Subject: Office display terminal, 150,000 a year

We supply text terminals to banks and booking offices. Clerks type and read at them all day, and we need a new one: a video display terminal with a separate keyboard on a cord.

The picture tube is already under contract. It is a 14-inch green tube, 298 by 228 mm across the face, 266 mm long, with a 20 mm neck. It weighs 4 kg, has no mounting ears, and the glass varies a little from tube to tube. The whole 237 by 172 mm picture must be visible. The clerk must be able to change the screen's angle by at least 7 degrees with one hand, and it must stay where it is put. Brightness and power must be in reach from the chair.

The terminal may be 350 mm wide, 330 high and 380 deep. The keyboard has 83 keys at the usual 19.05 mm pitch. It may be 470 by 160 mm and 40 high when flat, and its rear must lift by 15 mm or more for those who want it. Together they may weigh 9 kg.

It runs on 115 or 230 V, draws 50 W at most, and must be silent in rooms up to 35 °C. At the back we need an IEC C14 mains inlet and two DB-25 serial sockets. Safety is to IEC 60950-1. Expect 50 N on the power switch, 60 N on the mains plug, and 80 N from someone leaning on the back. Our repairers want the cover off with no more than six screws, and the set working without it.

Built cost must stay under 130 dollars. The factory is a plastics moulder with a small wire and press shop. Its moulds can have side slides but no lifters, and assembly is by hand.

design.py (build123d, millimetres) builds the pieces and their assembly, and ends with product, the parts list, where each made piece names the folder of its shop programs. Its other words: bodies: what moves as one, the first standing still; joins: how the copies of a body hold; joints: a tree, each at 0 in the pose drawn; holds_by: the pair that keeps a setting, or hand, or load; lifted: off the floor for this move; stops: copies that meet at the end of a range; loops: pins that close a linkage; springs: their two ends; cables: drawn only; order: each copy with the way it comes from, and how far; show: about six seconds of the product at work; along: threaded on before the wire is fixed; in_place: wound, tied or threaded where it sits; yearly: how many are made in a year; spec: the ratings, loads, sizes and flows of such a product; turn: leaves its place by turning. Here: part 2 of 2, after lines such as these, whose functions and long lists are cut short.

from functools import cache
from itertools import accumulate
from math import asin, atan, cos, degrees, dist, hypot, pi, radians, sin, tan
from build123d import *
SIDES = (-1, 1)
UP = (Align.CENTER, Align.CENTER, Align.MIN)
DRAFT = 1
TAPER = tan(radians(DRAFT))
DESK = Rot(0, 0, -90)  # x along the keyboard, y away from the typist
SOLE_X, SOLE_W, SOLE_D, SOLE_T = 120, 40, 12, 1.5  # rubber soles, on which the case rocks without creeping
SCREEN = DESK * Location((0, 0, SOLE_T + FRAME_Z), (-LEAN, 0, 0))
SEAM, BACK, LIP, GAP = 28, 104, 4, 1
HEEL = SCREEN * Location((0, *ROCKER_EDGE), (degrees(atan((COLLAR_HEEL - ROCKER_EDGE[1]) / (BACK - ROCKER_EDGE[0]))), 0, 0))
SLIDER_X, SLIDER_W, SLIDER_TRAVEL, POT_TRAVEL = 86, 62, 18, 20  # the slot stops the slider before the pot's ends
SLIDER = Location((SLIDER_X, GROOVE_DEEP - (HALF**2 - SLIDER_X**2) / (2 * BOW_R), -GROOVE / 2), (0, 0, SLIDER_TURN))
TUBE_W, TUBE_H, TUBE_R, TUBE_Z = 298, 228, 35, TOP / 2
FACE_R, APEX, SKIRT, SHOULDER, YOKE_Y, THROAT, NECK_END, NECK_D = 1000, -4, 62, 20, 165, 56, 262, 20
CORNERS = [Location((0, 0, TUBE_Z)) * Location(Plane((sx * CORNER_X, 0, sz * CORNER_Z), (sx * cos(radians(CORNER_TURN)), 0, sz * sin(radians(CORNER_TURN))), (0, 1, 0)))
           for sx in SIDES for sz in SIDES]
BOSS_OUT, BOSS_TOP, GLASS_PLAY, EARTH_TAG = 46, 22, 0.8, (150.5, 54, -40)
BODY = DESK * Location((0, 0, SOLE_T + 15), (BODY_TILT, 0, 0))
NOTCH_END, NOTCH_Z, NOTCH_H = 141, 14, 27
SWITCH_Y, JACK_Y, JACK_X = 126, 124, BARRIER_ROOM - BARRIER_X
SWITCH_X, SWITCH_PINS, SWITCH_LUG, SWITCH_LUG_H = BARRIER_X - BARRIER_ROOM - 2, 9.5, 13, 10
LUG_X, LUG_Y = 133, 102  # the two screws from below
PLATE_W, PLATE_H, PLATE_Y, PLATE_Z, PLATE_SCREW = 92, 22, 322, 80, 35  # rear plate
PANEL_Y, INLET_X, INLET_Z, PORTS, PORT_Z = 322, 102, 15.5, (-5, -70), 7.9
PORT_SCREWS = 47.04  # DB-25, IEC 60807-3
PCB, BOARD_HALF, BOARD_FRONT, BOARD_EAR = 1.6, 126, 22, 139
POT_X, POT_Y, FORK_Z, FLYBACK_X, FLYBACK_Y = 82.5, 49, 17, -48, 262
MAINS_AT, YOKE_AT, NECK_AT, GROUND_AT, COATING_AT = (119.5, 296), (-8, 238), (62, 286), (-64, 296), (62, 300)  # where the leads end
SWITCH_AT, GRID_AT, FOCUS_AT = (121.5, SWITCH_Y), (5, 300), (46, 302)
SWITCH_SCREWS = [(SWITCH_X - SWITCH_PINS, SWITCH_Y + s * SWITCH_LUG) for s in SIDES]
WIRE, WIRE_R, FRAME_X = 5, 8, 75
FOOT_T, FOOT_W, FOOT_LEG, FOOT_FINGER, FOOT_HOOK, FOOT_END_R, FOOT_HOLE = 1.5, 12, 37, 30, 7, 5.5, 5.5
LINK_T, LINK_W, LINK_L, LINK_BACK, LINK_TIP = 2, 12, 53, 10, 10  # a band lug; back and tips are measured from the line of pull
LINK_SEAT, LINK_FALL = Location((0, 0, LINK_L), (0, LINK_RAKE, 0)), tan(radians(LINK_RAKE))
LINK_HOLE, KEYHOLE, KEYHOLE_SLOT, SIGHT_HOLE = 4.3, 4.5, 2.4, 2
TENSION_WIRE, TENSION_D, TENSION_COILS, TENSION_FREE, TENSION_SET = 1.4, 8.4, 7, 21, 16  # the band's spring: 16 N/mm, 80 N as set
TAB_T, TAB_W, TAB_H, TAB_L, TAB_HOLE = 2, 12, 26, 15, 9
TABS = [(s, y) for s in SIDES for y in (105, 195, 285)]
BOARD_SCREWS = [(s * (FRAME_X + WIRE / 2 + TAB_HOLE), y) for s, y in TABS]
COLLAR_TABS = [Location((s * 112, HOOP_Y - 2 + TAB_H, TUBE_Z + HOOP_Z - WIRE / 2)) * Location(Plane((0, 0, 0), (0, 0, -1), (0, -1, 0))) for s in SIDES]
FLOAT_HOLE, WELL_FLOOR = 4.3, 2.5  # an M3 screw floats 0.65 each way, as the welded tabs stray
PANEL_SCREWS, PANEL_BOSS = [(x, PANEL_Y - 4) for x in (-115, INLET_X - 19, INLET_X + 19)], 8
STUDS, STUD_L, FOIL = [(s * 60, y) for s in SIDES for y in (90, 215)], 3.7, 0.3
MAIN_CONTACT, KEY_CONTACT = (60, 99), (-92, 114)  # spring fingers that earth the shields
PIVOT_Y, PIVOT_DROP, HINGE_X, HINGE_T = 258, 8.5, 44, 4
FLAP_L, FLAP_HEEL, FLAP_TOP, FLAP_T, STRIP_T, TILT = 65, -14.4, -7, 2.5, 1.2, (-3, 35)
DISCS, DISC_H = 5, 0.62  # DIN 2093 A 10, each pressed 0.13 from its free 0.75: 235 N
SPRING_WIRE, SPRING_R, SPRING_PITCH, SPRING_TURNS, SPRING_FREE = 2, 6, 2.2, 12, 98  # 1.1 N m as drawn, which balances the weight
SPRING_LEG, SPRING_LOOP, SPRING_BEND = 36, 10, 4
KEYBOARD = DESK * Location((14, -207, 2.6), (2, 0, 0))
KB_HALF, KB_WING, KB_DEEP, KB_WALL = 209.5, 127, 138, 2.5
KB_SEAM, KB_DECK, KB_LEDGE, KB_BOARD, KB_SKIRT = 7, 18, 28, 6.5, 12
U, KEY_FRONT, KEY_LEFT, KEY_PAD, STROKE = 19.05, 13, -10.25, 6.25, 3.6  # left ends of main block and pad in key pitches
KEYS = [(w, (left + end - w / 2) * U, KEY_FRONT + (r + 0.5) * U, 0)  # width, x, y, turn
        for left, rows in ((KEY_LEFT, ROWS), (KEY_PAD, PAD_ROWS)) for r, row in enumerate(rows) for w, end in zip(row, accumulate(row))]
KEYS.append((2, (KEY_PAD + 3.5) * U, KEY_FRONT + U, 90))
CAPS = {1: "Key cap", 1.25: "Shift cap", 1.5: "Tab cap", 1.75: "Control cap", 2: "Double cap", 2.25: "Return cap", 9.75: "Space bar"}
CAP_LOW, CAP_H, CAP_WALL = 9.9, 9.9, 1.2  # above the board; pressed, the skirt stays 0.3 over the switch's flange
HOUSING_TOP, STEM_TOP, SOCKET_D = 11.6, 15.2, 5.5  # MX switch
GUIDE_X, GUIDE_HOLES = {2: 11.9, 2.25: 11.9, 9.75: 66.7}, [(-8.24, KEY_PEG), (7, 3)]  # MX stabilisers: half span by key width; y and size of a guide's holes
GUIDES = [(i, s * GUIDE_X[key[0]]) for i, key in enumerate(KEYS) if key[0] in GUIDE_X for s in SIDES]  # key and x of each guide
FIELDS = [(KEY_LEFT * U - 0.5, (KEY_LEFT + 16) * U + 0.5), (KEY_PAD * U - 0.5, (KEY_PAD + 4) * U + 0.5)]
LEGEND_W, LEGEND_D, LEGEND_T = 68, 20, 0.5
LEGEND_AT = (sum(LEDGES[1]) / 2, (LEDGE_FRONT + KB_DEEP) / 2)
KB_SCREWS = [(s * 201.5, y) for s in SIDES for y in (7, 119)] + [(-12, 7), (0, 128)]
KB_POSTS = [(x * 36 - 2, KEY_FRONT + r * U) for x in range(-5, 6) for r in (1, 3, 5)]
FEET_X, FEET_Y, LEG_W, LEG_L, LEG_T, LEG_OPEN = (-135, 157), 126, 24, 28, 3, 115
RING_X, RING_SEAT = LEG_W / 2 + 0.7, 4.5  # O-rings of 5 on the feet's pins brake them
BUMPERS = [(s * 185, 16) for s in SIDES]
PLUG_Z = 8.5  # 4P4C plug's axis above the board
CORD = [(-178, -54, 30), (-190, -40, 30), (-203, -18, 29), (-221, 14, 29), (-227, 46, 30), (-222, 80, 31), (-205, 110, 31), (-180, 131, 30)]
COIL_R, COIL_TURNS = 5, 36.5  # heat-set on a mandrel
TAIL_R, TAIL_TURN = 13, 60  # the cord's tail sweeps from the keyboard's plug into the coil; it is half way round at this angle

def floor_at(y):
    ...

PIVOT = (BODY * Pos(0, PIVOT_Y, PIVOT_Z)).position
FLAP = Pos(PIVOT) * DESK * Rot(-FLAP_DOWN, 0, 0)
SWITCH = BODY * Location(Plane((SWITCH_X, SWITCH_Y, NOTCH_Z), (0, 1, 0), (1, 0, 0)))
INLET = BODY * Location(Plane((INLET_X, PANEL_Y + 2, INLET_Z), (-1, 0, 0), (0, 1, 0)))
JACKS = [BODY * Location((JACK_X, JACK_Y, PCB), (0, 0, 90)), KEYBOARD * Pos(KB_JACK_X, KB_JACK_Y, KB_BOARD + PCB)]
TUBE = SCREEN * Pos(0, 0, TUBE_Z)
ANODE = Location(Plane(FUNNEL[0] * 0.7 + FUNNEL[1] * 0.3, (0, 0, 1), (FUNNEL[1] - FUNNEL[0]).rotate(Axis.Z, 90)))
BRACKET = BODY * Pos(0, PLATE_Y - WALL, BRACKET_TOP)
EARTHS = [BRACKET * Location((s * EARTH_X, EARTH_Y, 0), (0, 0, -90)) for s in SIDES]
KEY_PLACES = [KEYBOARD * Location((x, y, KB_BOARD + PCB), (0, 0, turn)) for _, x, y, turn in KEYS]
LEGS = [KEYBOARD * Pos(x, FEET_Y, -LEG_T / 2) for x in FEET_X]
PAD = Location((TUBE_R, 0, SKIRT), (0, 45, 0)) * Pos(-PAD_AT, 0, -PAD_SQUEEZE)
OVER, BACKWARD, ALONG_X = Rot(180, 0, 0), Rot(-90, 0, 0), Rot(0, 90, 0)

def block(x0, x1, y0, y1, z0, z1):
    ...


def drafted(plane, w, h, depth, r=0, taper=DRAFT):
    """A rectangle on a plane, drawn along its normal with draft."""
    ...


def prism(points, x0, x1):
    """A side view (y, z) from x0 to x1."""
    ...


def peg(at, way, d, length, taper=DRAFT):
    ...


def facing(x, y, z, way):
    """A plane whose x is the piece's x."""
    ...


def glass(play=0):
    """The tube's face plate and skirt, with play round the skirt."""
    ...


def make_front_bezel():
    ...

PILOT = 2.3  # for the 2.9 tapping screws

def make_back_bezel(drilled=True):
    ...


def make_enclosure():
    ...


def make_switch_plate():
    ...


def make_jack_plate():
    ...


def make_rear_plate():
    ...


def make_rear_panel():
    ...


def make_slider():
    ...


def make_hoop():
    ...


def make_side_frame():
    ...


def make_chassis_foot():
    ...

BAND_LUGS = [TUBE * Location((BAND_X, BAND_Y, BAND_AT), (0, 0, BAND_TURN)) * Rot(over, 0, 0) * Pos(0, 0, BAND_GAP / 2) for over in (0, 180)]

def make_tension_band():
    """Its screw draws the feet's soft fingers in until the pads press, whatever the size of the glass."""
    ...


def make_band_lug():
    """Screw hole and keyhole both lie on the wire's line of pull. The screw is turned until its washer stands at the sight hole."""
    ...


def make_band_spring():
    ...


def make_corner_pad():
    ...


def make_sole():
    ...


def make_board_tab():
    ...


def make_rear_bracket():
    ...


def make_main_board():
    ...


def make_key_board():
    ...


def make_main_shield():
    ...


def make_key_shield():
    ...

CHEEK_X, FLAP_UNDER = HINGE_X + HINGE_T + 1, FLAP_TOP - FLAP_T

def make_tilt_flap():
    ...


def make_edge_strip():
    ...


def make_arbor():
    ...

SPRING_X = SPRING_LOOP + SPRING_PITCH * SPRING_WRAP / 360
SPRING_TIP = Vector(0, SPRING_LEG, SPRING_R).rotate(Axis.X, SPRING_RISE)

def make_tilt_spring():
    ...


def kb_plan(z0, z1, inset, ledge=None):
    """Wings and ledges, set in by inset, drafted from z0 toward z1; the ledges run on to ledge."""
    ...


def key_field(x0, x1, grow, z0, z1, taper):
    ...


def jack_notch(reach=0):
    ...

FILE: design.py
def make_keyboard_top():
    rim = KB_SEAM + GAP
    with BuildPart() as top:
        add(kb_plan(rim, KB_DECK, 0, KB_LEDGE))
        add(kb_plan(rim, KB_DECK - KB_WALL, KB_WALL, KB_LEDGE - KB_WALL), mode=Mode.SUBTRACT)
        add(kb_plan(rim, rim + 2.3, KB_WALL / 2 - 0.05), mode=Mode.SUBTRACT)
        for x0, x1 in FIELDS:
            add(key_field(x0, x1, 1.6, KB_SKIRT, KB_DECK - 0.5, -DRAFT))
            add(key_field(x0, x1, 0, KB_SKIRT - 1, KB_DECK + 0.5, -DRAFT), mode=Mode.SUBTRACT)
        add(drafted(Plane((*LEGEND_AT, KB_LEDGE - 0.8)), LEGEND_W + 0.4, LEGEND_D + 0.4, 1, 1, -3), mode=Mode.SUBTRACT)
        add(jack_notch(), mode=Mode.SUBTRACT)
        for x, y in KB_SCREWS:
            ceiling = (KB_LEDGE if y > KB_WING else KB_DECK) - KB_WALL
            add(peg((x, y, KB_BOARD + PCB), (0, 0, 1), 5.8, ceiling + 0.5 - KB_BOARD - PCB, -0.6))
            add(peg((x, y, KB_BOARD + PCB), (0, 0, 1), PILOT + 0.1, ceiling - KB_BOARD - PCB, 0.6), mode=Mode.SUBTRACT)
        for x in FEET_X:  # ribs that keep the feet's pins in their cradles
            for s in SIDES:
                rib = [(FEET_Y - 1.3, 0.15), (FEET_Y + 1.3, 0.15), (FEET_Y + 1.4, 3), (KB_DEEP - 3.4, 11), (KB_DEEP - 2, 12), (KB_DEEP - 2, KB_LEDGE - 2), (FEET_Y - 1.7, KB_LEDGE - 2)]
                add(prism(rib, x - 20, x + 20) & drafted(Plane((x + s * (RING_X + 1.6), FEET_Y, -1)), 1.4, 40, 30, taper=-0.6))
    return top.part


def leg_slots(x):
    """The slot through which a foot is put in, which squeezes its rings, and the cradles for its pins."""
    slot = drafted(Plane((x, FEET_Y, -4.4)), 2 * RING_X + 1.4, RING_SEAT, 4.4 + KB_WALL + 1, taper=-0.6)
    cradle = drafted(Plane((x, FEET_Y, -LEG_T)), LEG_W + 8, LEG_T + 0.2, LEG_T + KB_WALL + 1, taper=-0.6)
    return slot + cradle


def make_keyboard_bottom():
    low = 7  # the pockets' rims stand on the desk
    end = FEET_Y + (low - LEG_T / 2) * tan(radians(LEG_OPEN - 90)) + LEG_T / 2 / cos(radians(LEG_OPEN - 90))
    with BuildPart() as bottom:
        add(kb_plan(KB_SEAM, 0, 0))
        add(kb_plan(KB_SEAM, KB_SEAM + 3, KB_WALL / 2 + 0.1))
        add([kb_plan(KB_SEAM, KB_WALL, KB_WALL), kb_plan(KB_SEAM, KB_SEAM + 3, KB_WALL)], mode=Mode.SUBTRACT)
        for x, y in KB_SCREWS:
            add(peg((x, y, KB_BOARD), (0, 0, -1), 11.6, KB_BOARD - 1, -2) & kb_plan(KB_SEAM, 0, 1))
            add([peg((x, y, 0), (0, 0, 1), 6.4, KB_BOARD - 2, 2), peg((x, y, KB_BOARD - 2), (0, 0, 1), 3.3, 2)], mode=Mode.SUBTRACT)
        add([peg((x, y, KB_WALL), (0, 0, 1), 3, KB_BOARD - KB_WALL, 3) for x, y in KB_POSTS])
        for x in FEET_X:  # pockets for the feet
            pocket = drafted(facing(x, end - 2 - LEG_L / 2, 0, (0, 0, -1)), LEG_W + 6.8, LEG_L + 9.4, low + 1)
            pocket -= drafted(facing(x, end - LEG_L + low * TAPER, -low, (0, 0, 1)), LEG_W + 0.85, 2 * LEG_L, low)
            add(pocket - block(-300, 300, 0, 200, -low - 2, -low) - block(-300, 300, -300, 300, -20, 0).moved(KEYBOARD.inverse()))
            add(leg_slots(x), mode=Mode.SUBTRACT)
    return bottom.part


def make_keyboard_foot():
    with BuildPart() as foot:
        with BuildSketch(Plane.YZ):
            with Locations((-LEG_L / 2, 0)):
                SlotCenterToCenter(LEG_L, LEG_T)
        extrude(amount=LEG_W / 2, both=True)
        with Locations(ALONG_X):
            Cylinder(LEG_T / 2, LEG_W + 7)
    return foot.part


def make_legend_plate():
    with BuildPart() as plate:
        with BuildSketch():
            RectangleRounded(LEGEND_W, LEGEND_D, 1)
        extrude(amount=LEGEND_T)
    return plate.part


def cross(length, width, z0, z1, taper=0):
    return drafted(Plane.XY.offset(z0), length, width, z1 - z0, taper=taper) + drafted(Plane.XY.offset(z0), width, length, z1 - z0, taper=taper)


def cap_body(units, wall):
    sag, w = 0.6, units * U - 1
    with BuildPart(mode=Mode.PRIVATE) as body:
        add(drafted(Plane.XY.offset(CAP_LOW), w - 2 * wall, U - 1 - 2 * wall, CAP_H - 1.7 * wall, 3.4 - wall, 13))
        if not wall and units < 3:  # dished for the finger
            r = (w - 4.4) ** 2 / (8 * sag)
            with Locations(Location((0, 0, CAP_LOW + CAP_H + r - sag), (90, 0, 0))):
                Cylinder(r, U, mode=Mode.SUBTRACT)
    return body.part


@cache
def make_cap(units):
    sockets = [0, *(s * GUIDE_X[units] for s in SIDES if units in GUIDE_X)]
    with BuildPart() as cap:
        add(cap_body(units, 0))
        add(cap_body(units, CAP_WALL), mode=Mode.SUBTRACT)
        with Locations(*[(x, 0) for x in sockets]):
            add(peg((0, 0, HOUSING_TOP), (0, 0, 1), SOCKET_D, CAP_LOW + CAP_H - 1.5 - HOUSING_TOP, -0.6))
            add(cross(4.14, 1.21, HOUSING_TOP, STEM_TOP + 0.4, 0.51), mode=Mode.SUBTRACT)  # MX socket, 4.1 by 1.17 at half depth, held to 0.02
    return cap.part


def make_key_cap():
    return make_cap(1)


def make_shift_cap():
    return make_cap(1.25)


def make_tab_cap():
    return make_cap(1.5)


def make_control_cap():
    return make_cap(1.75)


def make_double_cap():
    return make_cap(2)


def make_return_cap():
    return make_cap(2.25)


def make_space_bar():
    return make_cap(9.75)


# ---- Bought parts

def make_tube():
    with BuildPart() as tube:
        add(glass())
        add(drafted(facing(0, SKIRT - 8, 0, (0, -1, 0)), TUBE_W + 1.2, TUBE_H + 1.2, 26, TUBE_R + 0.6))  # the tension band
        add(Solid.make_cylinder(1.5, 10, facing(*EARTH_TAG, (0, -1, 0))))  # its earth tag
        add(drafted(facing(0, SKIRT, 0, (0, 1, 0)), TUBE_W, TUBE_H, SHOULDER, TUBE_R, 45))
        for y, w, h, r in ((SKIRT + SHOULDER, TUBE_W - 2 * SHOULDER, TUBE_H - 2 * SHOULDER, TUBE_R - SHOULDER), (YOKE_Y, THROAT, THROAT, 24)):
            with BuildSketch(facing(0, y, 0, (0, 1, 0))):
                RectangleRounded(w, h, r)
        loft()
        add(Solid.make_cylinder(NECK_D / 2, NECK_END - YOKE_Y, facing(0, YOKE_Y, 0, (0, 1, 0))))
        add(turned([(0, 1), (0, -4), (4, -4), (4, -1), (2.5, -1), (2.5, 1)]).moved(ANODE), mode=Mode.SUBTRACT)  # the anode button
    return tube.part


def turned(profile):
    with BuildPart(mode=Mode.PRIVATE) as part:
        with BuildSketch(Plane.XZ):
            Polygon(*profile, align=None)
        revolve(axis=Axis.Z)
    return part.part


def make_yoke():
    with BuildPart() as yoke:
        add(turned([(NECK_D / 2, 0), (32, 0), (32, 7), (24, 7), (21, 38), (24, 38), (24, 44), (18, 44), (18, 48), (12, 48), (12, 50), (13.5, 50), (13.5, 57), (NECK_D / 2, 57)]))
        with Locations((0, 0, 4)), PolarLocations(34, 8, 22.5):  # the raster magnets
            Box(6, 9, 5)
        with Locations(Location((0, -14.5, 53.5), (0, 90, 0))):  # the lock's screw
            Cylinder(2, 24)
    return yoke.part


def make_neck_socket():
    return turned([(0, 0), (NECK_D / 2, 0), (NECK_D / 2, -4), (12, -4), (12, 10), (0, 10)])


def make_anode_cap():
    return turned([(0, -3.5), (2, -3.5), (3, -1.05), (2.4, -1.05), (2.4, 0), (22, 0), (22, 1), (7, 5), (4, 9), (0, 9)])


def make_flyback():
    with BuildPart() as flyback:
        Cylinder(16, 42, align=UP)
        add(block(-22, 0, -6, 6, 0, 38))
    return flyback.part


def make_port():
    with BuildPart() as port:
        add(block(-26.5, 26.5, -12.6, 0, 0, 12.5))
        add(drafted(facing(0, 0, PORT_Z - PCB, (0, 1, 0)), 38.4, 8, 6.2, 2.4, 0))
        add([Solid.make_cylinder(1.42, 6, facing(s * PORT_SCREWS / 2, 0, PORT_Z - PCB, (0, -1, 0))) for s in SIDES], mode=Mode.SUBTRACT)
        with BuildSketch(facing(0, 6.2, PORT_Z - PCB, (0, -1, 0))):
            with Locations(*[((i - 12) * 1.385, 1.42 * (-1) ** i) for i in range(25)]):
                Rectangle(1, 1)
        extrude(amount=4, mode=Mode.SUBTRACT)
    return port.part


def make_jack_screw():
    with BuildPart() as screw:
        with BuildSketch():
            RegularPolygon(2.38, 6, major_radius=False)
            Circle(1.42, mode=Mode.SUBTRACT)
        extrude(amount=4.4)
        Cylinder(2, 0.6, align=UP)
        add(Solid.make_cylinder(1.42, 6.5, facing(0, 0, 0, (0, 0, -1))))
    return screw.part


def make_jack():
    with BuildPart() as jack:
        add(block(-5.6, 5.6, -18.1, 0, 0, 15.5))
        add([block(-3.9, 3.9, -11, 0, PLUG_Z - 3.4, PLUG_Z + 3.4), block(-1.7, 1.7, -11, 0, PLUG_Z, PLUG_Z + 5), block(-1.7, 1.7, -6, -2, PLUG_Z, PLUG_Z + 6)], mode=Mode.SUBTRACT)
    return jack.part

def make_plug():
    with BuildPart() as plug:
        add(block(-3.85, 3.85, -11, 9, PLUG_Z - 3.35, PLUG_Z + 3.35))
        add(prism([(-10, PLUG_Z + 3), (-9, PLUG_Z + 3), (-5, PLUG_Z + 4.1), (9, PLUG_Z + 4.1), (9, PLUG_Z + 4.9), (-2.1, PLUG_Z + 4.9), (-2.1, PLUG_Z + 5.5), (-5, PLUG_Z + 4.9)], -1.6, 1.6))
    return plug.part


def make_pot_body():
    with BuildPart() as pot:
        add(block(-17.5, 17.5, -4.5, 4.5, 0, 6.5))
        add([block(-POT_TRAVEL / 2 - 4, POT_TRAVEL / 2 + 4, -3.5, 3.5, 2, 5.5), block(-13, 13, -0.9, 0.9, 5, 7)], mode=Mode.SUBTRACT)
    return pot.part


def make_pot_lever():
    return block(-4, 4, -3.45, 3.45, 2.05, 5.45) + block(-2, 2, -0.6, 0.6, 5, 21.5)


def make_key_switch():
    with BuildPart(mode=Mode.PRIVATE) as housing:
        add([block(-7, 7, -7, 7, 0, 5), block(-7.8, 7.8, -7.8, 7.8, 5, 6)])
        add(drafted(Plane.XY.offset(6), 14, 14, HOUSING_TOP - 6, taper=15))
        add([block(-4.3, 4.3, -3.5, 3.5, 1, 7.6), block(-3.5, 3.5, -2.9, 2.9, 7, 12)], mode=Mode.SUBTRACT)
    return housing.part


def stem(half, foot):
    """A plunger with the MX cross, which is 0.08 tight in its cap."""
    return block(-foot, foot, -3.45, 3.45, 1 + STROKE, 7.6) + block(-half, half, -2.85, 2.85, 7, HOUSING_TOP) + cross(4, 1.25, HOUSING_TOP, STEM_TOP)


def make_key_stem():
    return stem(3.45, 4.2)


def make_guide_stem():
    return stem(2.8, 2.8)


def make_stabiliser(half):
    with BuildPart() as unit:
        with Locations(*[(s * half, 0) for s in SIDES]):
            add([block(-3.4, 3.4, -10.3, 9, 0, 3.6), block(-3.4, 3.4, -5.5, 5.5, 3.6, 10)])
            add([block(-2.85, 2.85, -3.5, 3.5, 1, 7.6), block(-2.85, 2.85, -2.9, 2.9, 7, 11)], mode=Mode.SUBTRACT)
            for y, d in GUIDE_HOLES:  # split snap pegs
                r = d / 2 - 0.05
                add(turned([(0, 0), (0, -PCB - 2), (r - 0.4, -PCB - 2), (r + 0.4, -PCB), (r, -PCB), (r, 0)]).moved(Pos(0, y)))
            add(block(-0.5, 0.5, -12, 12, -PCB - 2, 0), mode=Mode.SUBTRACT)
        add(Solid.make_cylinder(0.8, 2 * half, Plane((-half, -9, 2), z_dir=(1, 0, 0))))  # the levelling wire
    return unit.part


def make_inlet():
    with BuildPart() as inlet:
        add(drafted(Plane.XY, 31, 24, 3, 2, 0))
        add(drafted(facing(0, 0, 0, (0, 0, -1)), 27.1, 19.6, 16, 2.3, 0))
        with BuildSketch(Plane.XY.offset(3)):
            Polygon((-12.3, -8.3), (12.3, -8.3), (12.3, 3.3), (7.3, 8.3), (-7.3, 8.3), (-12.3, 3.3), align=None)
        extrude(amount=-16.5, mode=Mode.SUBTRACT)
        with Locations((-7, -2, -16), (7, -2, -16), (0, 2, -16)):
            Box(2, 4, 17.5, align=UP)
            Box(0.8, 6.3, 16)
        with BuildSketch(Plane.XZ):  # snaps
            Polygon((13.25, -2.1), (13.25, -9), (14.75, -2.1), align=None)
            mirror(about=Plane.YZ)
        extrude(amount=4, both=True)
    return inlet.part


def make_switch_body():
    with BuildPart() as body:
        add(drafted(Plane.XY, 21, 15, 2, 1, 0))
        add(block(-9.45, 9.45, -6.35, 6.35, -12.5, 0))
        add(block(-9.45, 9.45, PCB - NOTCH_Z, 6.35, -14.5, -4.6))  # its stand on the board
        for s in SIDES:  # screw lugs, which take the finger's push off the pins
            add(block(s * 9.45, s * (SWITCH_LUG + 3.5), PCB - NOTCH_Z, PCB - NOTCH_Z + SWITCH_LUG_H, -14.5, 3.5 - SWITCH_PINS))
            add(peg((s * SWITCH_LUG, PCB - NOTCH_Z, -SWITCH_PINS), (0, 1, 0), PILOT, SWITCH_LUG_H - 1, 0.6), mode=Mode.SUBTRACT)
        add(block(-8.45, 8.45, -5.65, 5.65, -4.6, 2), mode=Mode.SUBTRACT)
        with Locations(Location((0, 0, 1), (90, 0, 0))):
            Cylinder(0.65, 12.2, mode=Mode.SUBTRACT)
    return body.part


def make_rocker():
    with BuildPart() as rocker:
        with BuildSketch(Plane.XZ):
            Circle(8.3)
            Polygon((0, 1.3), (-8.3, 2.8), (-8.3, -2), (8.3, -2), (8.3, 2.8), align=None, mode=Mode.INTERSECT)
        extrude(amount=5.5, both=True)
        with Locations(Rot(90, 0, 0)):
            Cylinder(0.6, 12.1)
    return rocker.part


def make_ring_terminal():
    with BuildPart() as terminal:
        add(turned([(2.15, 0), (4, 0), (4, 0.75), (2.15, 0.75)]))
        add(block(3, 8, -1.6, 1.6, 0, 0.75))
        add(Solid.make_cylinder(2.15, 10, Plane((7, 0, 2.2), z_dir=(1, 0, 0))))
    return terminal.part


def make_foot_ring():
    return Solid.make_torus(LEG_T / 2 + 0.5, 0.5)


def make_stud():
    low, high = -STUD_L - FOIL, PCB
    return turned([(0, low - 1.6), (1.1, low - 1.6), (2, low), (1.55, low), (1.55, -STUD_L), (2.8, -STUD_L), (2.8, 0), (1.55, 0), (1.55, high), (2, high), (1, high + 3), (0, high + 3)])


def make_shield_contact():
    return prism([(-2, 0), (2, 0), (2, -0.6), (-1, -STUD_L - 0.2), (-2, -STUD_L - 0.2), (-2, -STUD_L - 0.05), (-1.07, -STUD_L - 0.05), (1.85, -0.54), (1.85, -0.15), (-2, -0.15)], -1.5, 1.5)


def make_disc_spring():
    return turned([(5, 0), (5, 0.5), (2.6, DISC_H), (2.6, DISC_H - 0.5)])


def make_screw(d, length, head, high, point=0.12):
    """A pan head with a cross recess."""
    with BuildPart() as screw:
        add(turned([(0, -length), (d / 2 - point * d / 2 - 0.1, -length), (d / 2, point * d - length), (d / 2, 0), (head / 2, 0), (head / 2, 0.5 * high), (0.3 * head, high), (0, high)]))
        with Locations((0, 0, high)), PolarLocations(0, 2, angular_range=180):
            Box(0.55 * head, 0.2 * d, 1.2 * high, mode=Mode.SUBTRACT)
    return screw.part


def make_cap_screw():
    """M4 x 40, with a socket of 3."""
    with BuildPart() as screw:
        add(turned([(0, -40), (1.55, -40), (2, -39.5), (2, 0), (3.5, 0), (3.5, 3.6), (3.15, 4), (0, 4)]))
        with BuildSketch(Plane.XY.offset(4)):
            RegularPolygon(1.5, 6, major_radius=False)
        extrude(amount=-2.2, mode=Mode.SUBTRACT)
    return screw.part


def make_band_nut():
    """M4, with a locking insert."""
    with BuildPart() as nut:
        with BuildSketch():
            RegularPolygon(3.5, 6, major_radius=False)
        extrude(amount=3.2)
        add(turned([(0, 3.2), (3.3, 3.2), (2.8, 5), (0, 5)]))
        Cylinder(2, 10, mode=Mode.SUBTRACT)
    return nut.part


def make_washer(bore, d, t):
    return turned([(bore / 2, 0), (d / 2, 0), (d / 2, t), (bore / 2, t)])


def make_hexagon(high, shank=0, insert=0):
    """M5: a bolt with its shank, or a nut, which may have a locking insert."""
    with BuildPart() as part:
        with BuildSketch():
            RegularPolygon(4, 6, major_radius=False)
        extrude(amount=high)
        if insert:
            add(turned([(0, high), (3.75, high), (3.2, high + insert), (0, high + insert)]))
        if shank:
            add(turned([(0, 0), (0, -shank), (1.9, -shank), (2.5, 0.6 - shank), (2.5, 0)]))
        else:
            Cylinder(2.5, 20, mode=Mode.SUBTRACT)
    return part.part


def coil():
    """The coiled cord's centre line. It enters the coil below and leaves it on top, level with each plug."""
    line, steps = Edge.make_spline([Vector(p) for p in CORD]).moved(DESK), round(COIL_TURNS * 6)
    tail = JACKS[1] * Location((-TAIL_R, 9, PLUG_Z), (0, 0, TAIL_TURN))
    points = [(at(tail, TAIL_R, 0, 0), way(tail, 0, 1, 0))]
    for i in range(steps + 1):
        t, turn = i / steps, pi / 2 + i * pi / 3
        along = line % t
        across = along.cross(Vector(0, 0, 1)).normalized()
        round_ = across * cos(turn) + along.cross(across) * sin(turn)
        points.append((line @ t + round_ * COIL_R, (along.cross(round_) + along * 0.17).normalized()))
    return points


if __name__ == "__main__":
    side_frame, foot, pad, tab, leg = make_side_frame(), make_chassis_foot(), make_corner_pad(), make_board_tab(), make_keyboard_foot()
    key_switch, key_stem, jack, plug, port, jack_screw = make_key_switch(), make_key_stem(), make_jack(), make_plug(), make_port(), make_jack_screw()
    stabiliser, guide_stem = make_stabiliser(GUIDE_X[2]), make_guide_stem()
    terminal, stud, bumper = make_ring_terminal(), make_stud(), turned([(0, 0), (0, -3), (4.2, -3), (5, 0)])
    tube_screw, case_screw = make_screw(4.2, 16, 8, 3.5, 0.75), make_screw(2.9, 9.5, 5.5, 2.4, 0.72)
    board_screw, earth_screw, rear_screw = make_screw(3, 6, 5.6, 2.4), make_screw(4, 6, 8, 3.1), make_screw(4, 10, 8, 3.1)
    m4_washer, m5_washer, lock_washer, ring = make_washer(4.3, 9, 0.8), make_washer(5.3, 10, 1), make_washer(4.1, 7.6, 0.9), make_foot_ring()
    m3_washer, sole, disc, contact = make_washer(3.2, 7, 0.5), make_sole(), make_disc_spring(), make_shield_contact()
    lock_nut, band_lug = make_hexagon(4.7, insert=1.5), make_band_lug()
    caps = lambda units: [place * make_cap(units) for place, key in zip(KEY_PLACES, KEYS) if key[0] == units]
    outside = CHEEK_X + HINGE_T
    assembly = Compound(children=[
        SCREEN * make_front_bezel(),  # Front bezel-1
        SCREEN * make_back_bezel(),  # Back bezel-1
        *[HEEL * Pos(s * SOLE_X, SOLE_D / 2, -SOLE_T) * sole for s in SIDES],  # Sole
        BODY * make_enclosure(),  # Enclosure-1
        BODY * make_switch_plate(),  # Switch plate-1
        BODY * make_jack_plate(),  # Jack plate-1
        BODY * Pos(0, PLATE_Y, PLATE_Z) * BACKWARD * make_rear_plate(),  # Rear plate-1
        BODY * make_rear_panel(),  # Rear panel-1
        SCREEN * SLIDER * make_slider(),  # Slider-1
        TUBE * make_tube(),
        TUBE * Pos(0, YOKE_Y, 0) * BACKWARD * make_yoke(),  # Yoke-1
        TUBE * Pos(0, NECK_END, 0) * BACKWARD * make_neck_socket(),  # Neck socket-1
        TUBE * ANODE * make_anode_cap(),  # Anode cap-1
        TUBE * make_hoop(),  # Hoop-1
        *[BODY * Pos(s * FRAME_X, 0, 0) * side_frame for s in SIDES],  # Side frame
        *[SCREEN * c * foot for c in CORNERS],  # Chassis foot
        *[SCREEN * c * PAD * pad for c in CORNERS],  # Corner pad
        *[BODY * Location((s * (FRAME_X + WIRE / 2), y, PCB), (0, 0, 90 - 90 * s)) * tab for s, y in TABS],  # Board tab
        *[SCREEN * place * tab for place in COLLAR_TABS],  # Board tab
        BRACKET * make_rear_bracket(),  # Rear bracket-1
        TUBE * make_tension_band(),  # Tension band-1
        *[place * band_lug for place in BAND_LUGS],  # Band lug
        BAND_LUGS[0] * Pos(0, 0, LINK_T) * make_band_spring(),  # Band spring-1
        BAND_LUGS[0] * Pos(0, 0, LINK_T + TENSION_SET + 0.8) * make_cap_screw(),  # Band screw-1
        BAND_LUGS[0] * Pos(0, 0, LINK_T + TENSION_SET) * m4_washer,  # Band washer-1
        BAND_LUGS[1] * Pos(0, 0, LINK_T) * make_band_nut(),  # Band nut-1
        *[SCREEN * place * Pos(TAB_HOLE, 0, -WELL_FLOOR) * OVER * m3_washer for place in COLLAR_TABS],  # Collar washer
        *[SCREEN * place * Pos(TAB_HOLE, 0, -WELL_FLOOR - 0.5) * OVER * board_screw for place in COLLAR_TABS],  # Collar screw
        *[SCREEN * c * Pos(BOSS_OUT, 0, BOSS_TOP + FOOT_T) * m4_washer for c in CORNERS],  # Tube washer
        *[SCREEN * c * Pos(BOSS_OUT, 0, BOSS_TOP + FOOT_T + 0.8) * tube_screw for c in CORNERS],  # Tube screw
        BODY * make_main_board(),  # Main board-1
        BODY * Pos(0, 0, -STUD_L - FOIL) * make_main_shield(),  # Main shield-1
        *[BODY * Pos(x, y, 0) * stud for x, y in STUDS],  # Shield stud
        *[place * contact for place in (BODY * Pos(*MAIN_CONTACT, 0), KEYBOARD * Pos(*KEY_CONTACT, KB_BOARD))],  # Shield contact
        *[BODY * Pos(x, y, 0) * OVER * m3_washer for x, y in BOARD_SCREWS],  # Board washer
        *[BODY * Pos(x, y, -0.5) * OVER * board_screw for x, y in BOARD_SCREWS],  # Board screw
        *[BODY * Pos(x, y, 0) * OVER * case_screw for x, y in PANEL_SCREWS],  # Panel screw
        *[BODY * Pos(x, PANEL_Y, PCB) * port for x in PORTS],  # Serial port
        *[BODY * Pos(x + s * PORT_SCREWS / 2, PANEL_Y + 2, PORT_Z) * BACKWARD * jack_screw for x in PORTS for s in SIDES],  # Jack screw
        BODY * Pos(FLYBACK_X, FLYBACK_Y, PCB) * make_flyback(),  # Flyback-1
        BODY * Pos(POT_X, POT_Y, PCB) * make_pot_body(),  # Brightness pot-1
        BODY * Pos(POT_X, POT_Y, PCB) * make_pot_lever(),  # Pot lever-1
        INLET * make_inlet(),  # Mains inlet-1
        SWITCH * make_switch_body(),  # Power switch-1
        SWITCH * Location((0, 0, 1), (0, -10, 0)) * make_rocker(),  # Rocker-1
        *[BODY * Pos(x, y, 0) * OVER * case_screw for x, y in SWITCH_SCREWS],  # Switch screw
        *[place * terminal for place in EARTHS],  # Earth terminal
        *[place * Pos(0, 0, 0.75) * lock_washer for place in EARTHS],  # Lock washer
        *[place * Pos(0, 0, 0.75 + 0.9) * earth_screw for place in EARTHS],  # Earth screw
        *[BODY * Pos(s * PLATE_SCREW, PLATE_Y + 2, PLATE_Z) * BACKWARD * rear_screw for s in SIDES],  # Rear screw
        *[BODY * Location((s * LUG_X, LUG_Y, floor_at(LUG_Y)), (180 + DRAFT, 0, 0)) * case_screw for s in SIDES],  # Floor screw
        FLAP * make_tilt_flap(),  # Tilt flap-1
        FLAP * make_edge_strip(),  # Edge strip-1
        FLAP * make_tilt_spring(),  # Tilt spring-1
        FLAP * ALONG_X * make_arbor(),  # Arbor-1
        *[FLAP * Rot(0, 90 * s, 0) * Pos(0, 0, CHEEK_X - 1) * m5_washer for s in SIDES],  # Friction washer
        *[FLAP * Rot(0, 90 * s, 0) * Pos(0, 0, outside) * m5_washer for s in SIDES],  # Pivot washer
        *[FLAP * ALONG_X * Location((0, 0, outside + 1 + (i + i % 2) * DISC_H), (180 * i, 0, 0)) * disc for i in range(DISCS)],  # Disc spring
        FLAP * ALONG_X * Pos(0, 0, outside + 1 + DISCS * DISC_H) * make_hexagon(3.5, 120),  # Pivot bolt-1
        FLAP * Rot(0, -90, 0) * Pos(0, 0, outside + 1) * lock_nut,  # Pivot nut-1
        *[place * jack for place in JACKS],  # Modular jack
        *[place * plug for place in JACKS],  # Cord plug
        KEYBOARD * make_keyboard_top(),  # Keyboard top-1
        KEYBOARD * make_keyboard_bottom(),  # Keyboard bottom-1
        KEYBOARD * Pos(0, 0, KB_BOARD) * make_key_board(),  # Key board-1
        KEYBOARD * Pos(0, 0, KB_WALL) * make_key_shield(),  # Key shield-1
        KEYBOARD * Pos(*LEGEND_AT, KB_LEDGE - 0.8) * make_legend_plate(),  # Legend plate-1
        *[KEYBOARD * Pos(x, y, KB_BOARD - 2) * OVER * case_screw for x, y in KB_SCREWS],  # Keyboard screw
        *[place * leg for place in LEGS],  # Keyboard foot
        *[place * ALONG_X * Pos(0, 0, s * RING_X) * ring for place in LEGS for s in SIDES],  # Foot ring
        *[KEYBOARD * Pos(x, y, 0) * bumper for x, y in BUMPERS],  # Bumper
        *[place * key_switch for place in KEY_PLACES],  # Key switch
        *[place * key_stem for place in KEY_PLACES],  # Key stem
        KEY_PLACES[1] * make_stabiliser(GUIDE_X[KEYS[1][0]]),  # Bar stabiliser-1
        *[KEY_PLACES[i] * stabiliser for i, x in GUIDES if x == GUIDE_X[2]],  # Key stabiliser
        *[KEY_PLACES[i] * Pos(x, 0, 0) * guide_stem for i, x in GUIDES],  # Stabiliser stem
        *caps(1),  # Key cap
        *caps(1.25),  # Shift cap
        *caps(1.5),  # Tab cap
        *caps(1.75),  # Control cap
        *caps(2),  # Double cap
        *caps(2.25),  # Return cap
        *caps(9.75),  # Space bar
    ])


def copies(name, count):
    return [f"{name}-{i + 1}" for i in range(count)]


def made(name, material, finish, **more):
    return {name: {"folder": name.lower().replace(" ", "_"), "material": material, "finish": finish, **more}}


def bought(name, what, material, finish, grams, **more):
    return {name: {"bought": what, "material": material, "finish": finish, "grams": grams, **more}}


def at(frame, *point):
    return list((frame * Pos(*point)).position)


def way(frame, *vector):
    return list((frame * Pos(*vector)).position - frame.position)


def lead(d, finish, *stations):
    """A wire through stations of (frame, point, direction)."""
    return {"d": d, "finish": finish, "through": [["case", at(f, *p), way(f, *v)] for f, p, v in stations]}


CASE, KEY_GREY = "#d9d5c9 plastic", "#b9b5aa plastic"

CAP_NAMES = [f"{CAPS[key[0]]}-{sum(k[0] == key[0] for k in KEYS[:i + 1])}" for i, key in enumerate(KEYS)]
RINGS = copies("Foot ring", 4)[:2], copies("Foot ring", 4)[2:]
SWITCHES, STEMS = copies("Key switch", len(KEYS)), copies("Key stem", len(KEYS))
AFT, RISE, AXIAL, KB_UP = way(BODY, 0, 1, 0), way(BODY, 0, 0, 1), way(SCREEN, 0, 1, 0), way(KEYBOARD, 0, 0, 1)
SINK, KB_DOWN = way(BODY, 0, 0, -1), way(KEYBOARD, 0, 0, -1)
FACE_UP, FACE_DOWN = way(SCREEN, 0, 0, 1), way(SCREEN, 0, 0, -1)
RIGHT, LEFT = way(DESK, 1, 0, 0), way(DESK, -1, 0, 0)
KEY_SWITCH = "keyboard switch, MX pattern, board mount, 3.6 mm travel, 0.6 N, with return spring"
STABILISER = "key stabiliser, MX pattern, board mount, with levelling wire"
STABILISERS, GUIDE_STEMS = ["Bar stabiliser-1", *copies("Key stabiliser", 5)], copies("Stabiliser stem", len(GUIDES))
POT, ROCKER = "slide potentiometer 20 mm, mono, 100k linear", "mains rocker switch, right angle, board mount with two screw lugs, 1-pole, 6 A 250 V"


def put(names, source, travel=30):
    return {"put": [names] if isinstance(names, str) else names, "from": source, "travel": travel}


product = {
    "name": "Video display terminal with keyboard",
    "yearly": 150000,
    "pieces": {
        **{k: v for n in ("Front bezel", "Back bezel", "Enclosure", "Switch plate", "Jack plate", "Rear plate", "Rear panel") for k, v in made(n, "ABS V0", CASE).items()},
        **{k: v for n in ("Keyboard top", "Keyboard bottom", "Keyboard foot", "Tilt flap") for k, v in made(n, "ABS", CASE).items()},
        **{k: v for n in CAPS.values() for k, v in made(n, "ABS", KEY_GREY).items()},
        **{k: v for n in ("Hoop", "Side frame", "Arbor") for k, v in made(n, "mild steel S235", "zinc steel").items()},
        **{k: v for n in ("Chassis foot", "Board tab", "Rear bracket", "Band lug") for k, v in made(n, "steel DC01", "zinc steel").items()},
        **made("Slider", "ABS", "dark grey plastic"),
        **made("Corner pad", "rubber EPDM", "black rubber"),
        **made("Sole", "rubber EPDM", "black rubber"),
        **made("Edge strip", "acetal (POM)", "black plastic"),
        **made("Tension band", "spring steel", "blackened steel", flexible=True),
        **made("Band spring", "spring steel", "blackened steel"),
        **made("Tilt spring", "spring steel", "blackened steel"),
        **made("Main board", "FR4", "green plastic"),
        **made("Key board", "FR4", "green plastic"),
        **made("Main shield", "aluminium 1050-H14", "aluminium"),
        **made("Key shield", "aluminium 1050-H14", "aluminium"),
        **made("Legend plate", "PC", KEY_GREY),
        **bought("Picture tube", "monochrome picture tube 14 inch, 90 degrees, P31 green, 20 mm neck, 12 V 1 W heater, band and coating joined to an earth tag", "glass", "#26332c plastic", 4000),
        **bought("Yoke", "deflection yoke for a 20 mm neck, 65 uH and 3 ohm, with clamp, centring rings and 8 magnets", "ferrite", "copper", 280),
        **bought("Neck socket", "picture tube socket, 7 pins, with spark gaps to an earth ring", "PBT-GF30 V0", "white plastic", 6),
        **bought("Anode cap", "anode cap with spring clip, 20 kV", "silicone", "dark grey rubber", 5),
        **bought("Flyback", "flyback transformer 12 V to 13.5 kV with rectifier, 20 kHz, windings for 50, -100 and 600 V", "ferrite", "black plastic", 120),
        **bought("Serial port", "D-sub socket DB-25, right angle, board mount", "steel", "zinc steel", 14,
                 threads=[{"male": False, "d": 2.84, "pitch": 0.635, "from": [s * PORT_SCREWS / 2, 0, PORT_Z - PCB], "to": [s * PORT_SCREWS / 2, -6, PORT_Z - PCB]} for s in SIDES]),
        **bought("Jack screw", "D-sub jack screw 4-40 x 6.5", "steel", "zinc steel", 1, threads=[{"male": True, "d": 2.84, "pitch": 0.635, "from": [0, 0, 0], "to": [0, 0, -6.5]}]),
        **bought("Modular jack", "modular jack 4P4C, right angle, board mount", "PBT-GF30 V0", "black plastic", 3),
        **bought("Cord plug", "modular plug 4P4C with latch and moulded boot", "PC", "clear", 1),
        **bought("Brightness pot", POT, "steel", "zinc steel", 4),
        **bought("Pot lever", POT, "acetal (POM)", "black plastic", 0.5),
        **bought("Mains inlet", "IEC appliance inlet C14, 10 A, snap-in, 2 mm panel", "pa6", "black plastic", 11),
        **bought("Power switch", ROCKER, "pa66", "black plastic", 4),
        **bought("Rocker", ROCKER, "pa66", "black plastic", 0.9),
        **bought("Earth terminal", "earth ring lug for an M4 stud", "copper, tinned", "tin", 0.6),
        **bought("Lock washer", "spring lock washer M4, DIN 127 B, 4.1 x 7.6 x 0.9", "spring steel", "zinc steel", 0.2),
        **bought("Shield stud", "snap-in board spacer, nylon, for 3.2 holes", "PA6", "white plastic", 0.2),
        **bought("Shield contact", "earthing spring finger, surface mount, 4.5 high when free", "phosphor bronze", "tin", 0.05, flexible=True),
        **bought("Disc spring", "disc spring DIN 2093 A, 10 x 5.2 x 0.5, 325 N", "spring steel 51CrV4", "blackened steel", 0.22, flexible=True),
        **bought("Pivot bolt", "hexagon bolt M5 x 120 with a plain shank, ISO 4014", "steel", "zinc steel", 19,
                 threads=[{"male": True, "d": 5, "pitch": 0.8, "from": [0, 0, -104], "to": [0, 0, -120]}]),
        **bought("Key switch", KEY_SWITCH, "PA6", "black plastic", 1.4),
        **bought("Key stem", KEY_SWITCH, "acetal (POM)", "white plastic", 0.3),
        **bought("Bar stabiliser", STABILISER, "PA6", "black plastic", 4),
        **bought("Key stabiliser", STABILISER, "PA6", "black plastic", 2),
        **bought("Stabiliser stem", STABILISER, "acetal (POM)", "white plastic", 0.3),
        **{name: {"bought": size} for name, size in {
            "Tube screw": "TAPPING 4.2x16", "Tube washer": "ISO7089 M4", "Board screw": "ISO7045 M3x6", "Panel screw": "TAPPING 2.9x9.5",
            "Earth screw": "ISO7045 M4x6", "Rear screw": "ISO7045 M4x10", "Floor screw": "TAPPING 2.9x9.5", "Keyboard screw": "TAPPING 2.9x9.5", "Switch screw": "TAPPING 2.9x9.5",
            "Friction washer": "ISO7089 M5", "Pivot washer": "ISO7089 M5", "Band screw": "ISO4762 M4x40", "Band washer": "ISO7089 M4", "Band nut": "ISO10511 M4",
            "Board washer": "ISO7089 M3", "Collar screw": "ISO7045 M3x6", "Collar washer": "ISO7089 M3",
            "Pivot nut": "ISO7040 M5", "Bumper": "FOOT 10x3", "Foot ring": "ORING 3x1"}.items()},
    },
    "bodies": {
        "case": ["Front bezel-1"],  # with the keyboard, which stands free on its cord
        "flap": ["Tilt flap-1", "Edge strip-1", "Pivot bolt-1", "Pivot nut-1", *copies("Disc spring", DISCS), *copies("Pivot washer", 2)],
        "slider": ["Slider-1"], "lever": ["Pot lever-1"], "rocker": ["Rocker-1"],
        **{f"foot {i + 1}": [name, *RINGS[i]] for i, name in enumerate(copies("Keyboard foot", 2))},
        **{f"key {i + 1}": [stem, cap, *(name for name, (key, _) in zip(GUIDE_STEMS, GUIDES) if key == i)] for i, (stem, cap) in enumerate(zip(STEMS, CAP_NAMES))},
    },
    "joins": [
        *[[name, "Hoop-1", "weld"] for name in copies("Chassis foot", 4) + copies("Side frame", 2) + copies("Board tab", 8)[6:]],  # resistance welds; the hoop's ends are butt welded too
        *[[name, "Rear bracket-1", "weld"] for name in copies("Side frame", 2)],
        *[[name, f"Side frame-{i // 3 + 1}", "weld"] for i, name in enumerate(copies("Board tab", 6))],
        *[[a, b, "glue"] for a, b in zip(copies("Corner pad", 4), copies("Chassis foot", 4))],
        *[[name, "Back bezel-1", "glue"] for name in copies("Sole", 2)],
        ["Yoke-1", "Picture tube-1", "clamp"], ["Anode cap-1", "Picture tube-1", "snap"],
        ["Neck socket-1", "Picture tube-1", "press"],  # its contacts grip the tube's pins, not the glass
        *[[name, "Main board-1", "solder"] for name in (*copies("Serial port", 2), "Flyback-1", "Brightness pot-1", "Modular jack-1", "Power switch-1", "Shield contact-1")],
        *[[name, part, "snap"] for name in copies("Shield stud", 4) for part in ("Main board-1", "Main shield-1")],
        ["Mains inlet-1", "Rear panel-1", "snap"], ["Slider-1", "Front bezel-1", "snap"], ["Edge strip-1", "Tilt flap-1", "snap"],
        *[[name, "Back bezel-1", "snap"] for name in ("Switch plate-1", "Jack plate-1")],
        *[[a, b, "snap"] for a, b in zip(copies("Cord plug", 2), copies("Modular jack", 2))],
        *[[name, "Key board-1", "solder"] for name in (*SWITCHES, "Modular jack-2", "Shield contact-2")], *[[name, "Key board-1", "snap"] for name in STABILISERS],
        *[[cap, stem, "press"] for cap, stem in zip(CAP_NAMES + [CAP_NAMES[i] for i, _ in GUIDES], STEMS + GUIDE_STEMS)],
        ["Legend plate-1", "Keyboard top-1", "glue"], *[[name, "Keyboard bottom-1", "glue"] for name in ("Key shield-1", *copies("Bumper", 2))],
    ],
    "joints": [
        {"name": "tilt", "type": "hinge", "on": "case", "moves": "flap", "at": list(PIVOT), "axis": LEFT, "range": list(TILT), "lifted": True,
         "holds_by": ["Friction washer-1", "Tilt flap-1"]},  # the nut is set to 0.55 N m of friction
        {"name": "brightness", "type": "slide", "on": "case", "moves": "slider", "at": at(SCREEN * SLIDER, 0, 0, 0), "axis": way(SCREEN * SLIDER, 1, 0, 0),
         "range": [-SLIDER_TRAVEL / 2, SLIDER_TRAVEL / 2]},
        {"name": "wiper", "type": "slide", "on": "case", "moves": "lever", "at": at(BODY, POT_X, POT_Y, PCB + 4), "axis": RIGHT, "range": [-POT_TRAVEL / 2, POT_TRAVEL / 2],
         "holds_by": ["Pot lever-1", "Brightness pot-1"]},
        {"name": "power", "type": "hinge", "on": "case", "moves": "rocker", "at": at(SWITCH, 0, 0, 1), "axis": way(SWITCH, 0, 1, 0), "range": [0, 20],
         "holds_by": ["Rocker-1", "Power switch-1"]},
        *[{"name": f"foot {i + 1}", "type": "hinge", "on": "case", "moves": f"foot {i + 1}", "at": at(place, 0, 0, 0), "axis": RIGHT, "range": [0, LEG_OPEN], "lifted": True,
           "holds_by": [RINGS[i][0], "Keyboard bottom-1"]} for i, place in enumerate(LEGS)],
        *[{"name": f"key {i + 1}", "type": "slide", "on": "case", "moves": f"key {i + 1}", "at": at(place, 0, 0, 8), "axis": KB_DOWN, "range": [0, STROKE],
           "holds_by": [STEMS[i], SWITCHES[i]]} for i, place in enumerate(KEY_PLACES)],  # the switch's own spring returns the key
    ],
    "stops": [*[{"joint": "tilt", "at": end, "between": ["Tilt flap-1", "Enclosure-1"]} for end in TILT],
              *[{"joint": "brightness", "at": s * SLIDER_TRAVEL / 2, "between": ["Slider-1", "Front bezel-1"]} for s in SIDES]],
    "loops": [{"type": "slot", "between": ["slider", "lever"], "at": at(BODY, POT_X, POT_Y, FORK_Z), "axis": RISE, "along": way(SCREEN * SLIDER, 0, 1, 0)}],
    "springs": [{"copy": "Tilt spring-1", "from": ["case", at(FLAP, SPRING_X, SPRING_TIP.Y, SPRING_TIP.Z)], "to": ["flap", at(FLAP, 0, SPRING_LEG, -SPRING_R)]}],
    "cables": [
        {"d": 4.2, "finish": CASE, "through": [["case", at(JACKS[1], 0, 9, PLUG_Z), way(JACKS[1], 0, 1, 0)], *[["case", list(p), list(v)] for p, v in coil()],
                                               ["case", at(JACKS[0], 0, 9, PLUG_Z), way(JACKS[0], 0, -1, 0)]]},
        lead(2.4, "brown plastic", (INLET, (-7, -2, -24), (0, 0, -1)), (BODY, (109, 279, 22), (0, -0.5, 1)), (BODY, (118, 240, 36), (0, -1, 0)), (BODY, (SWITCH_AT[0], SWITCH_Y + 4, PCB), (0, 0, -1))),
        lead(2.4, "brown plastic", (BODY, (SWITCH_AT[0], SWITCH_Y - 4, PCB), (0, 0, 1)), (BODY, (116, 150, 42), (0, 1, 0.3)), (BODY, (122, 250, 44), (0, 1, 0)),
             (BODY, (MAINS_AT[0], MAINS_AT[1] - 4, PCB), (0, 0, -1))),
        lead(2.4, "blue plastic", (INLET, (7, -2, -24), (0, 0, -1)), (BODY, (97, 280, 24), (0.2, 0, 1)), (BODY, (112, 298, 44), (1, 0.3, 0)), (BODY, (MAINS_AT[0], MAINS_AT[1] + 4, PCB), (0, 0, -1))),
        lead(2.4, "#7fb23a plastic", (INLET, (0, 2, -24), (0, 0, -1)), (BODY, (102, 278, 30), (0, 0, 1)), (BODY, (92, 276, 66), (-0.4, 0, 1)), (EARTHS[1], (17, 0, 2.2), (-1, 0, 0))),
        lead(2, "black plastic", (EARTHS[0], (17, 0, 2.2), (1, 0, 0)), (BODY, (*GROUND_AT, PCB), (0, 0, -1))),
        lead(2, "black plastic", (TUBE, EARTH_TAG, (0, 1, 0)), (TUBE, (152.5, 72, -40), (0, 1, 0)), (TUBE, (134, 95, -42), (-1, 0.6, 0)),
             (BODY, (62, 240, 45), (0, 1, 0)), (BODY, (*COATING_AT, PCB), (0, 0, -1))),
        lead(2, "black plastic", (TUBE, (8.5, NECK_END + 5, 8.5), (1, 0, 1)), (TUBE, (60, 200, 0), (0.5, -1, -0.3)), (TUBE, (134, 95, -46), (1, -0.6, 0)),
             (TUBE, (152.5, 72, -43), (0, -1, 0)), (TUBE, EARTH_TAG, (0, -1, 0))),  # a flashover returns straight to the coating
        lead(4, "red plastic", (BODY, (FLYBACK_X, FLYBACK_Y, PCB + 42), (0, 0, 1)), (BODY, (-110, 215, 75), (-0.5, -1, 0.2)), (TUBE * ANODE, (0, 0, 9), (0, 0, -1))),
        lead(4, "yellow plastic", (TUBE, (-8, YOKE_Y + 41, -22.6), (0, 0, -1)), (BODY, (*YOKE_AT, PCB), (0, 0, -1))),
        lead(4, "white plastic", (TUBE, (12, NECK_END + 5, 0), (1, 0, 0)), (BODY, (*NECK_AT, PCB), (0, 0, -1))),
        lead(2, "red plastic", (TUBE, (0, NECK_END + 5, -12), (0, 0, -1)), (BODY, (*GRID_AT, PCB), (0, 0, -1))),
        lead(2, "blue plastic", (TUBE, (8.5, NECK_END + 5, -8.5), (1, 0, -1)), (BODY, (*FOCUS_AT, PCB), (0, 0, -1))),
    ],
    "order": [
        {"put": ["Front bezel-1"]},
        put("Picture tube-1", AXIAL, 60), put("Yoke-1", AXIAL, 110), put("Neck socket-1", AXIAL),
        {"group": "chassis", "steps": [
            {"put": ["Hoop-1"]}, put(copies("Chassis foot", 4), way(SCREEN, 0, -1, 0), 60), put(copies("Side frame", 2), AFT),
            put(copies("Board tab", 6), SINK), put(copies("Board tab", 8)[6:], AXIAL), put("Rear bracket-1", AFT), put(copies("Corner pad", 4), way(SCREEN, 0, -1, 0), 60),
            {"put": ["Tension band-1"], "in_place": "opened"}]},  # through the side frames, and sprung over the feet's hooks
        put("@chassis", AXIAL, 300), put(copies("Tube washer", 4), AXIAL), put(copies("Tube screw", 4), AXIAL),
        *[{"put": [name], "path": [way(place * LINK_SEAT, -KEYHOLE, 0, 0), way(place, 0, 0, -4.5), way(SCREEN, 30, 30, 0)]}  # their keyholes go over the wire's heads
          for name, place in zip(copies("Band lug", 2), BAND_LUGS)],
        {"group": "tensioner", "steps": [{"put": ["Band screw-1"]}, put("Band washer-1", FACE_DOWN, 45), put("Band spring-1", FACE_DOWN, 45)]},
        {"put": ["@tensioner"], "path": [way(SCREEN, 0, 0, 24), way(SCREEN, 30, 30, 0)]},
        {"put": ["Band nut-1"], "path": [way(SCREEN, 0, 0, -17), way(SCREEN, 30, 30, 0)]},
        {"group": "main", "steps": [
            {"put": ["Main board-1"]}, put([*copies("Serial port", 2), "Flyback-1", "Modular jack-1"], RISE), put(["Brightness pot-1", "Pot lever-1"], RISE),
            put(["Power switch-1", "Rocker-1"], RISE), put(copies("Switch screw", 2), SINK), put("Shield contact-1", SINK),
            put("Rear panel-1", AFT), put(copies("Panel screw", 3), SINK), put(copies("Jack screw", 4), AFT), put("Mains inlet-1", AFT),
            put(copies("Shield stud", 4), SINK), put("Main shield-1", SINK)]},
        put("@main", SINK, 80), put(copies("Board washer", 6), SINK), put(copies("Board screw", 6), SINK), put("Slider-1", way(SCREEN * SLIDER, 0, -1, 0), 80),
        put("Anode cap-1", way(TUBE * ANODE, 0, 0, 1)), put(copies("Earth terminal", 2), RISE), put(copies("Lock washer", 2), RISE), put(copies("Earth screw", 2), RISE),
        {"put": ["Back bezel-1"], "path": [way(SCREEN, 0, 150, 0), way(BODY, 0, 250, 0)]},
        put(copies("Collar washer", 2), AXIAL), put(copies("Collar screw", 2), AXIAL), put(copies("Sole", 2), SINK), put("Switch plate-1", RIGHT), put("Jack plate-1", LEFT),
        {"group": "rear", "steps": [
            {"put": ["Enclosure-1"]}, put(copies("Friction washer", 2), SINK),
            {"group": "spring", "steps": [{"put": ["Tilt spring-1"]}, put("Arbor-1", RIGHT, 100)]}, put("@spring", SINK),  # the flap winds it up as it goes on
            {"group": "flap", "steps": [{"put": ["Tilt flap-1"]}, put("Edge strip-1", way(FLAP, 0, 1, 0))]}, put("@flap", SINK),
            put(copies("Pivot washer", 2), SINK), *[put(name, RIGHT) for name in copies("Disc spring", DISCS)],
            put("Pivot bolt-1", RIGHT, 125), put("Pivot nut-1", LEFT)]},
        put("@rear", AFT, 260), put("Rear plate-1", AFT), put(copies("Rear screw", 2), AFT), put(copies("Floor screw", 2), SINK),
        {"group": "keyboard", "steps": [
            {"put": ["Keyboard bottom-1"]}, put("Key shield-1", KB_UP), put(copies("Bumper", 2), KB_DOWN),
            *[{"group": f"leg {i + 1}", "steps": [{"put": [f"Keyboard foot-{i + 1}"]}, put(left, LEFT), put(right, RIGHT)]} for i, (left, right) in enumerate(RINGS)],
            *[{**put(f"@leg {i + 1}", KB_UP), "turn": {"at": at(place, 0, 0, 0), "axis": RIGHT, "angle": 90}} for i, place in enumerate(LEGS)],
            {"group": "keys", "steps": [
                {"put": ["Key board-1"]}, put("Shield contact-2", KB_DOWN), put("Modular jack-2", KB_UP), put(SWITCHES + STEMS, KB_UP),
                put(STABILISERS + GUIDE_STEMS, KB_UP), put(CAP_NAMES, KB_UP)]},
            put("@keys", KB_UP), put("Keyboard top-1", KB_UP, 40), put(copies("Keyboard screw", 6), KB_DOWN), put("Legend plate-1", KB_UP)]},
        put("@keyboard", way(DESK, 0, -1, 0), 60), put("Cord plug-1", LEFT), put("Cord plug-2", way(KEYBOARD, 0, 1, 0)),
    ],
    "show": [
        {"move": {"power": 20}, "seconds": 0.5}, {"light": True, "seconds": 0.5},
        *[{"move": {f"key {a}": 0, f"key {b}": STROKE}, "seconds": 0.3} for a, b in ((1, 28), (28, 39), (39, 31), (31, 45), (45, 2), (2, 34))],
        {"move": {"key 34": 0, "brightness": SLIDER_TRAVEL / 2}, "seconds": 0.7}, {"move": {"brightness": -SLIDER_TRAVEL / 2}, "seconds": 1},
        {"move": {"brightness": 0, "tilt": TILT[0]}, "seconds": 0.8}, {"move": {"tilt": 0}, "seconds": 0.6},
    ],
    "spec": {"volts": 230, "watts": 42, "hot": {"Picture tube-1": 50},  # the glass round the cathode's heater
             "loads": [{"joint": "brightness", "newtons": 50}, {"joint": "key 2", "newtons": 30}, {"joint": "tilt", "newtons": 100},
                       {"on": "Mains inlet-1", "newtons": 60, "way": way(BODY, 0, -1, 0), "at": at(INLET, 0, -10, 3)}]},
}
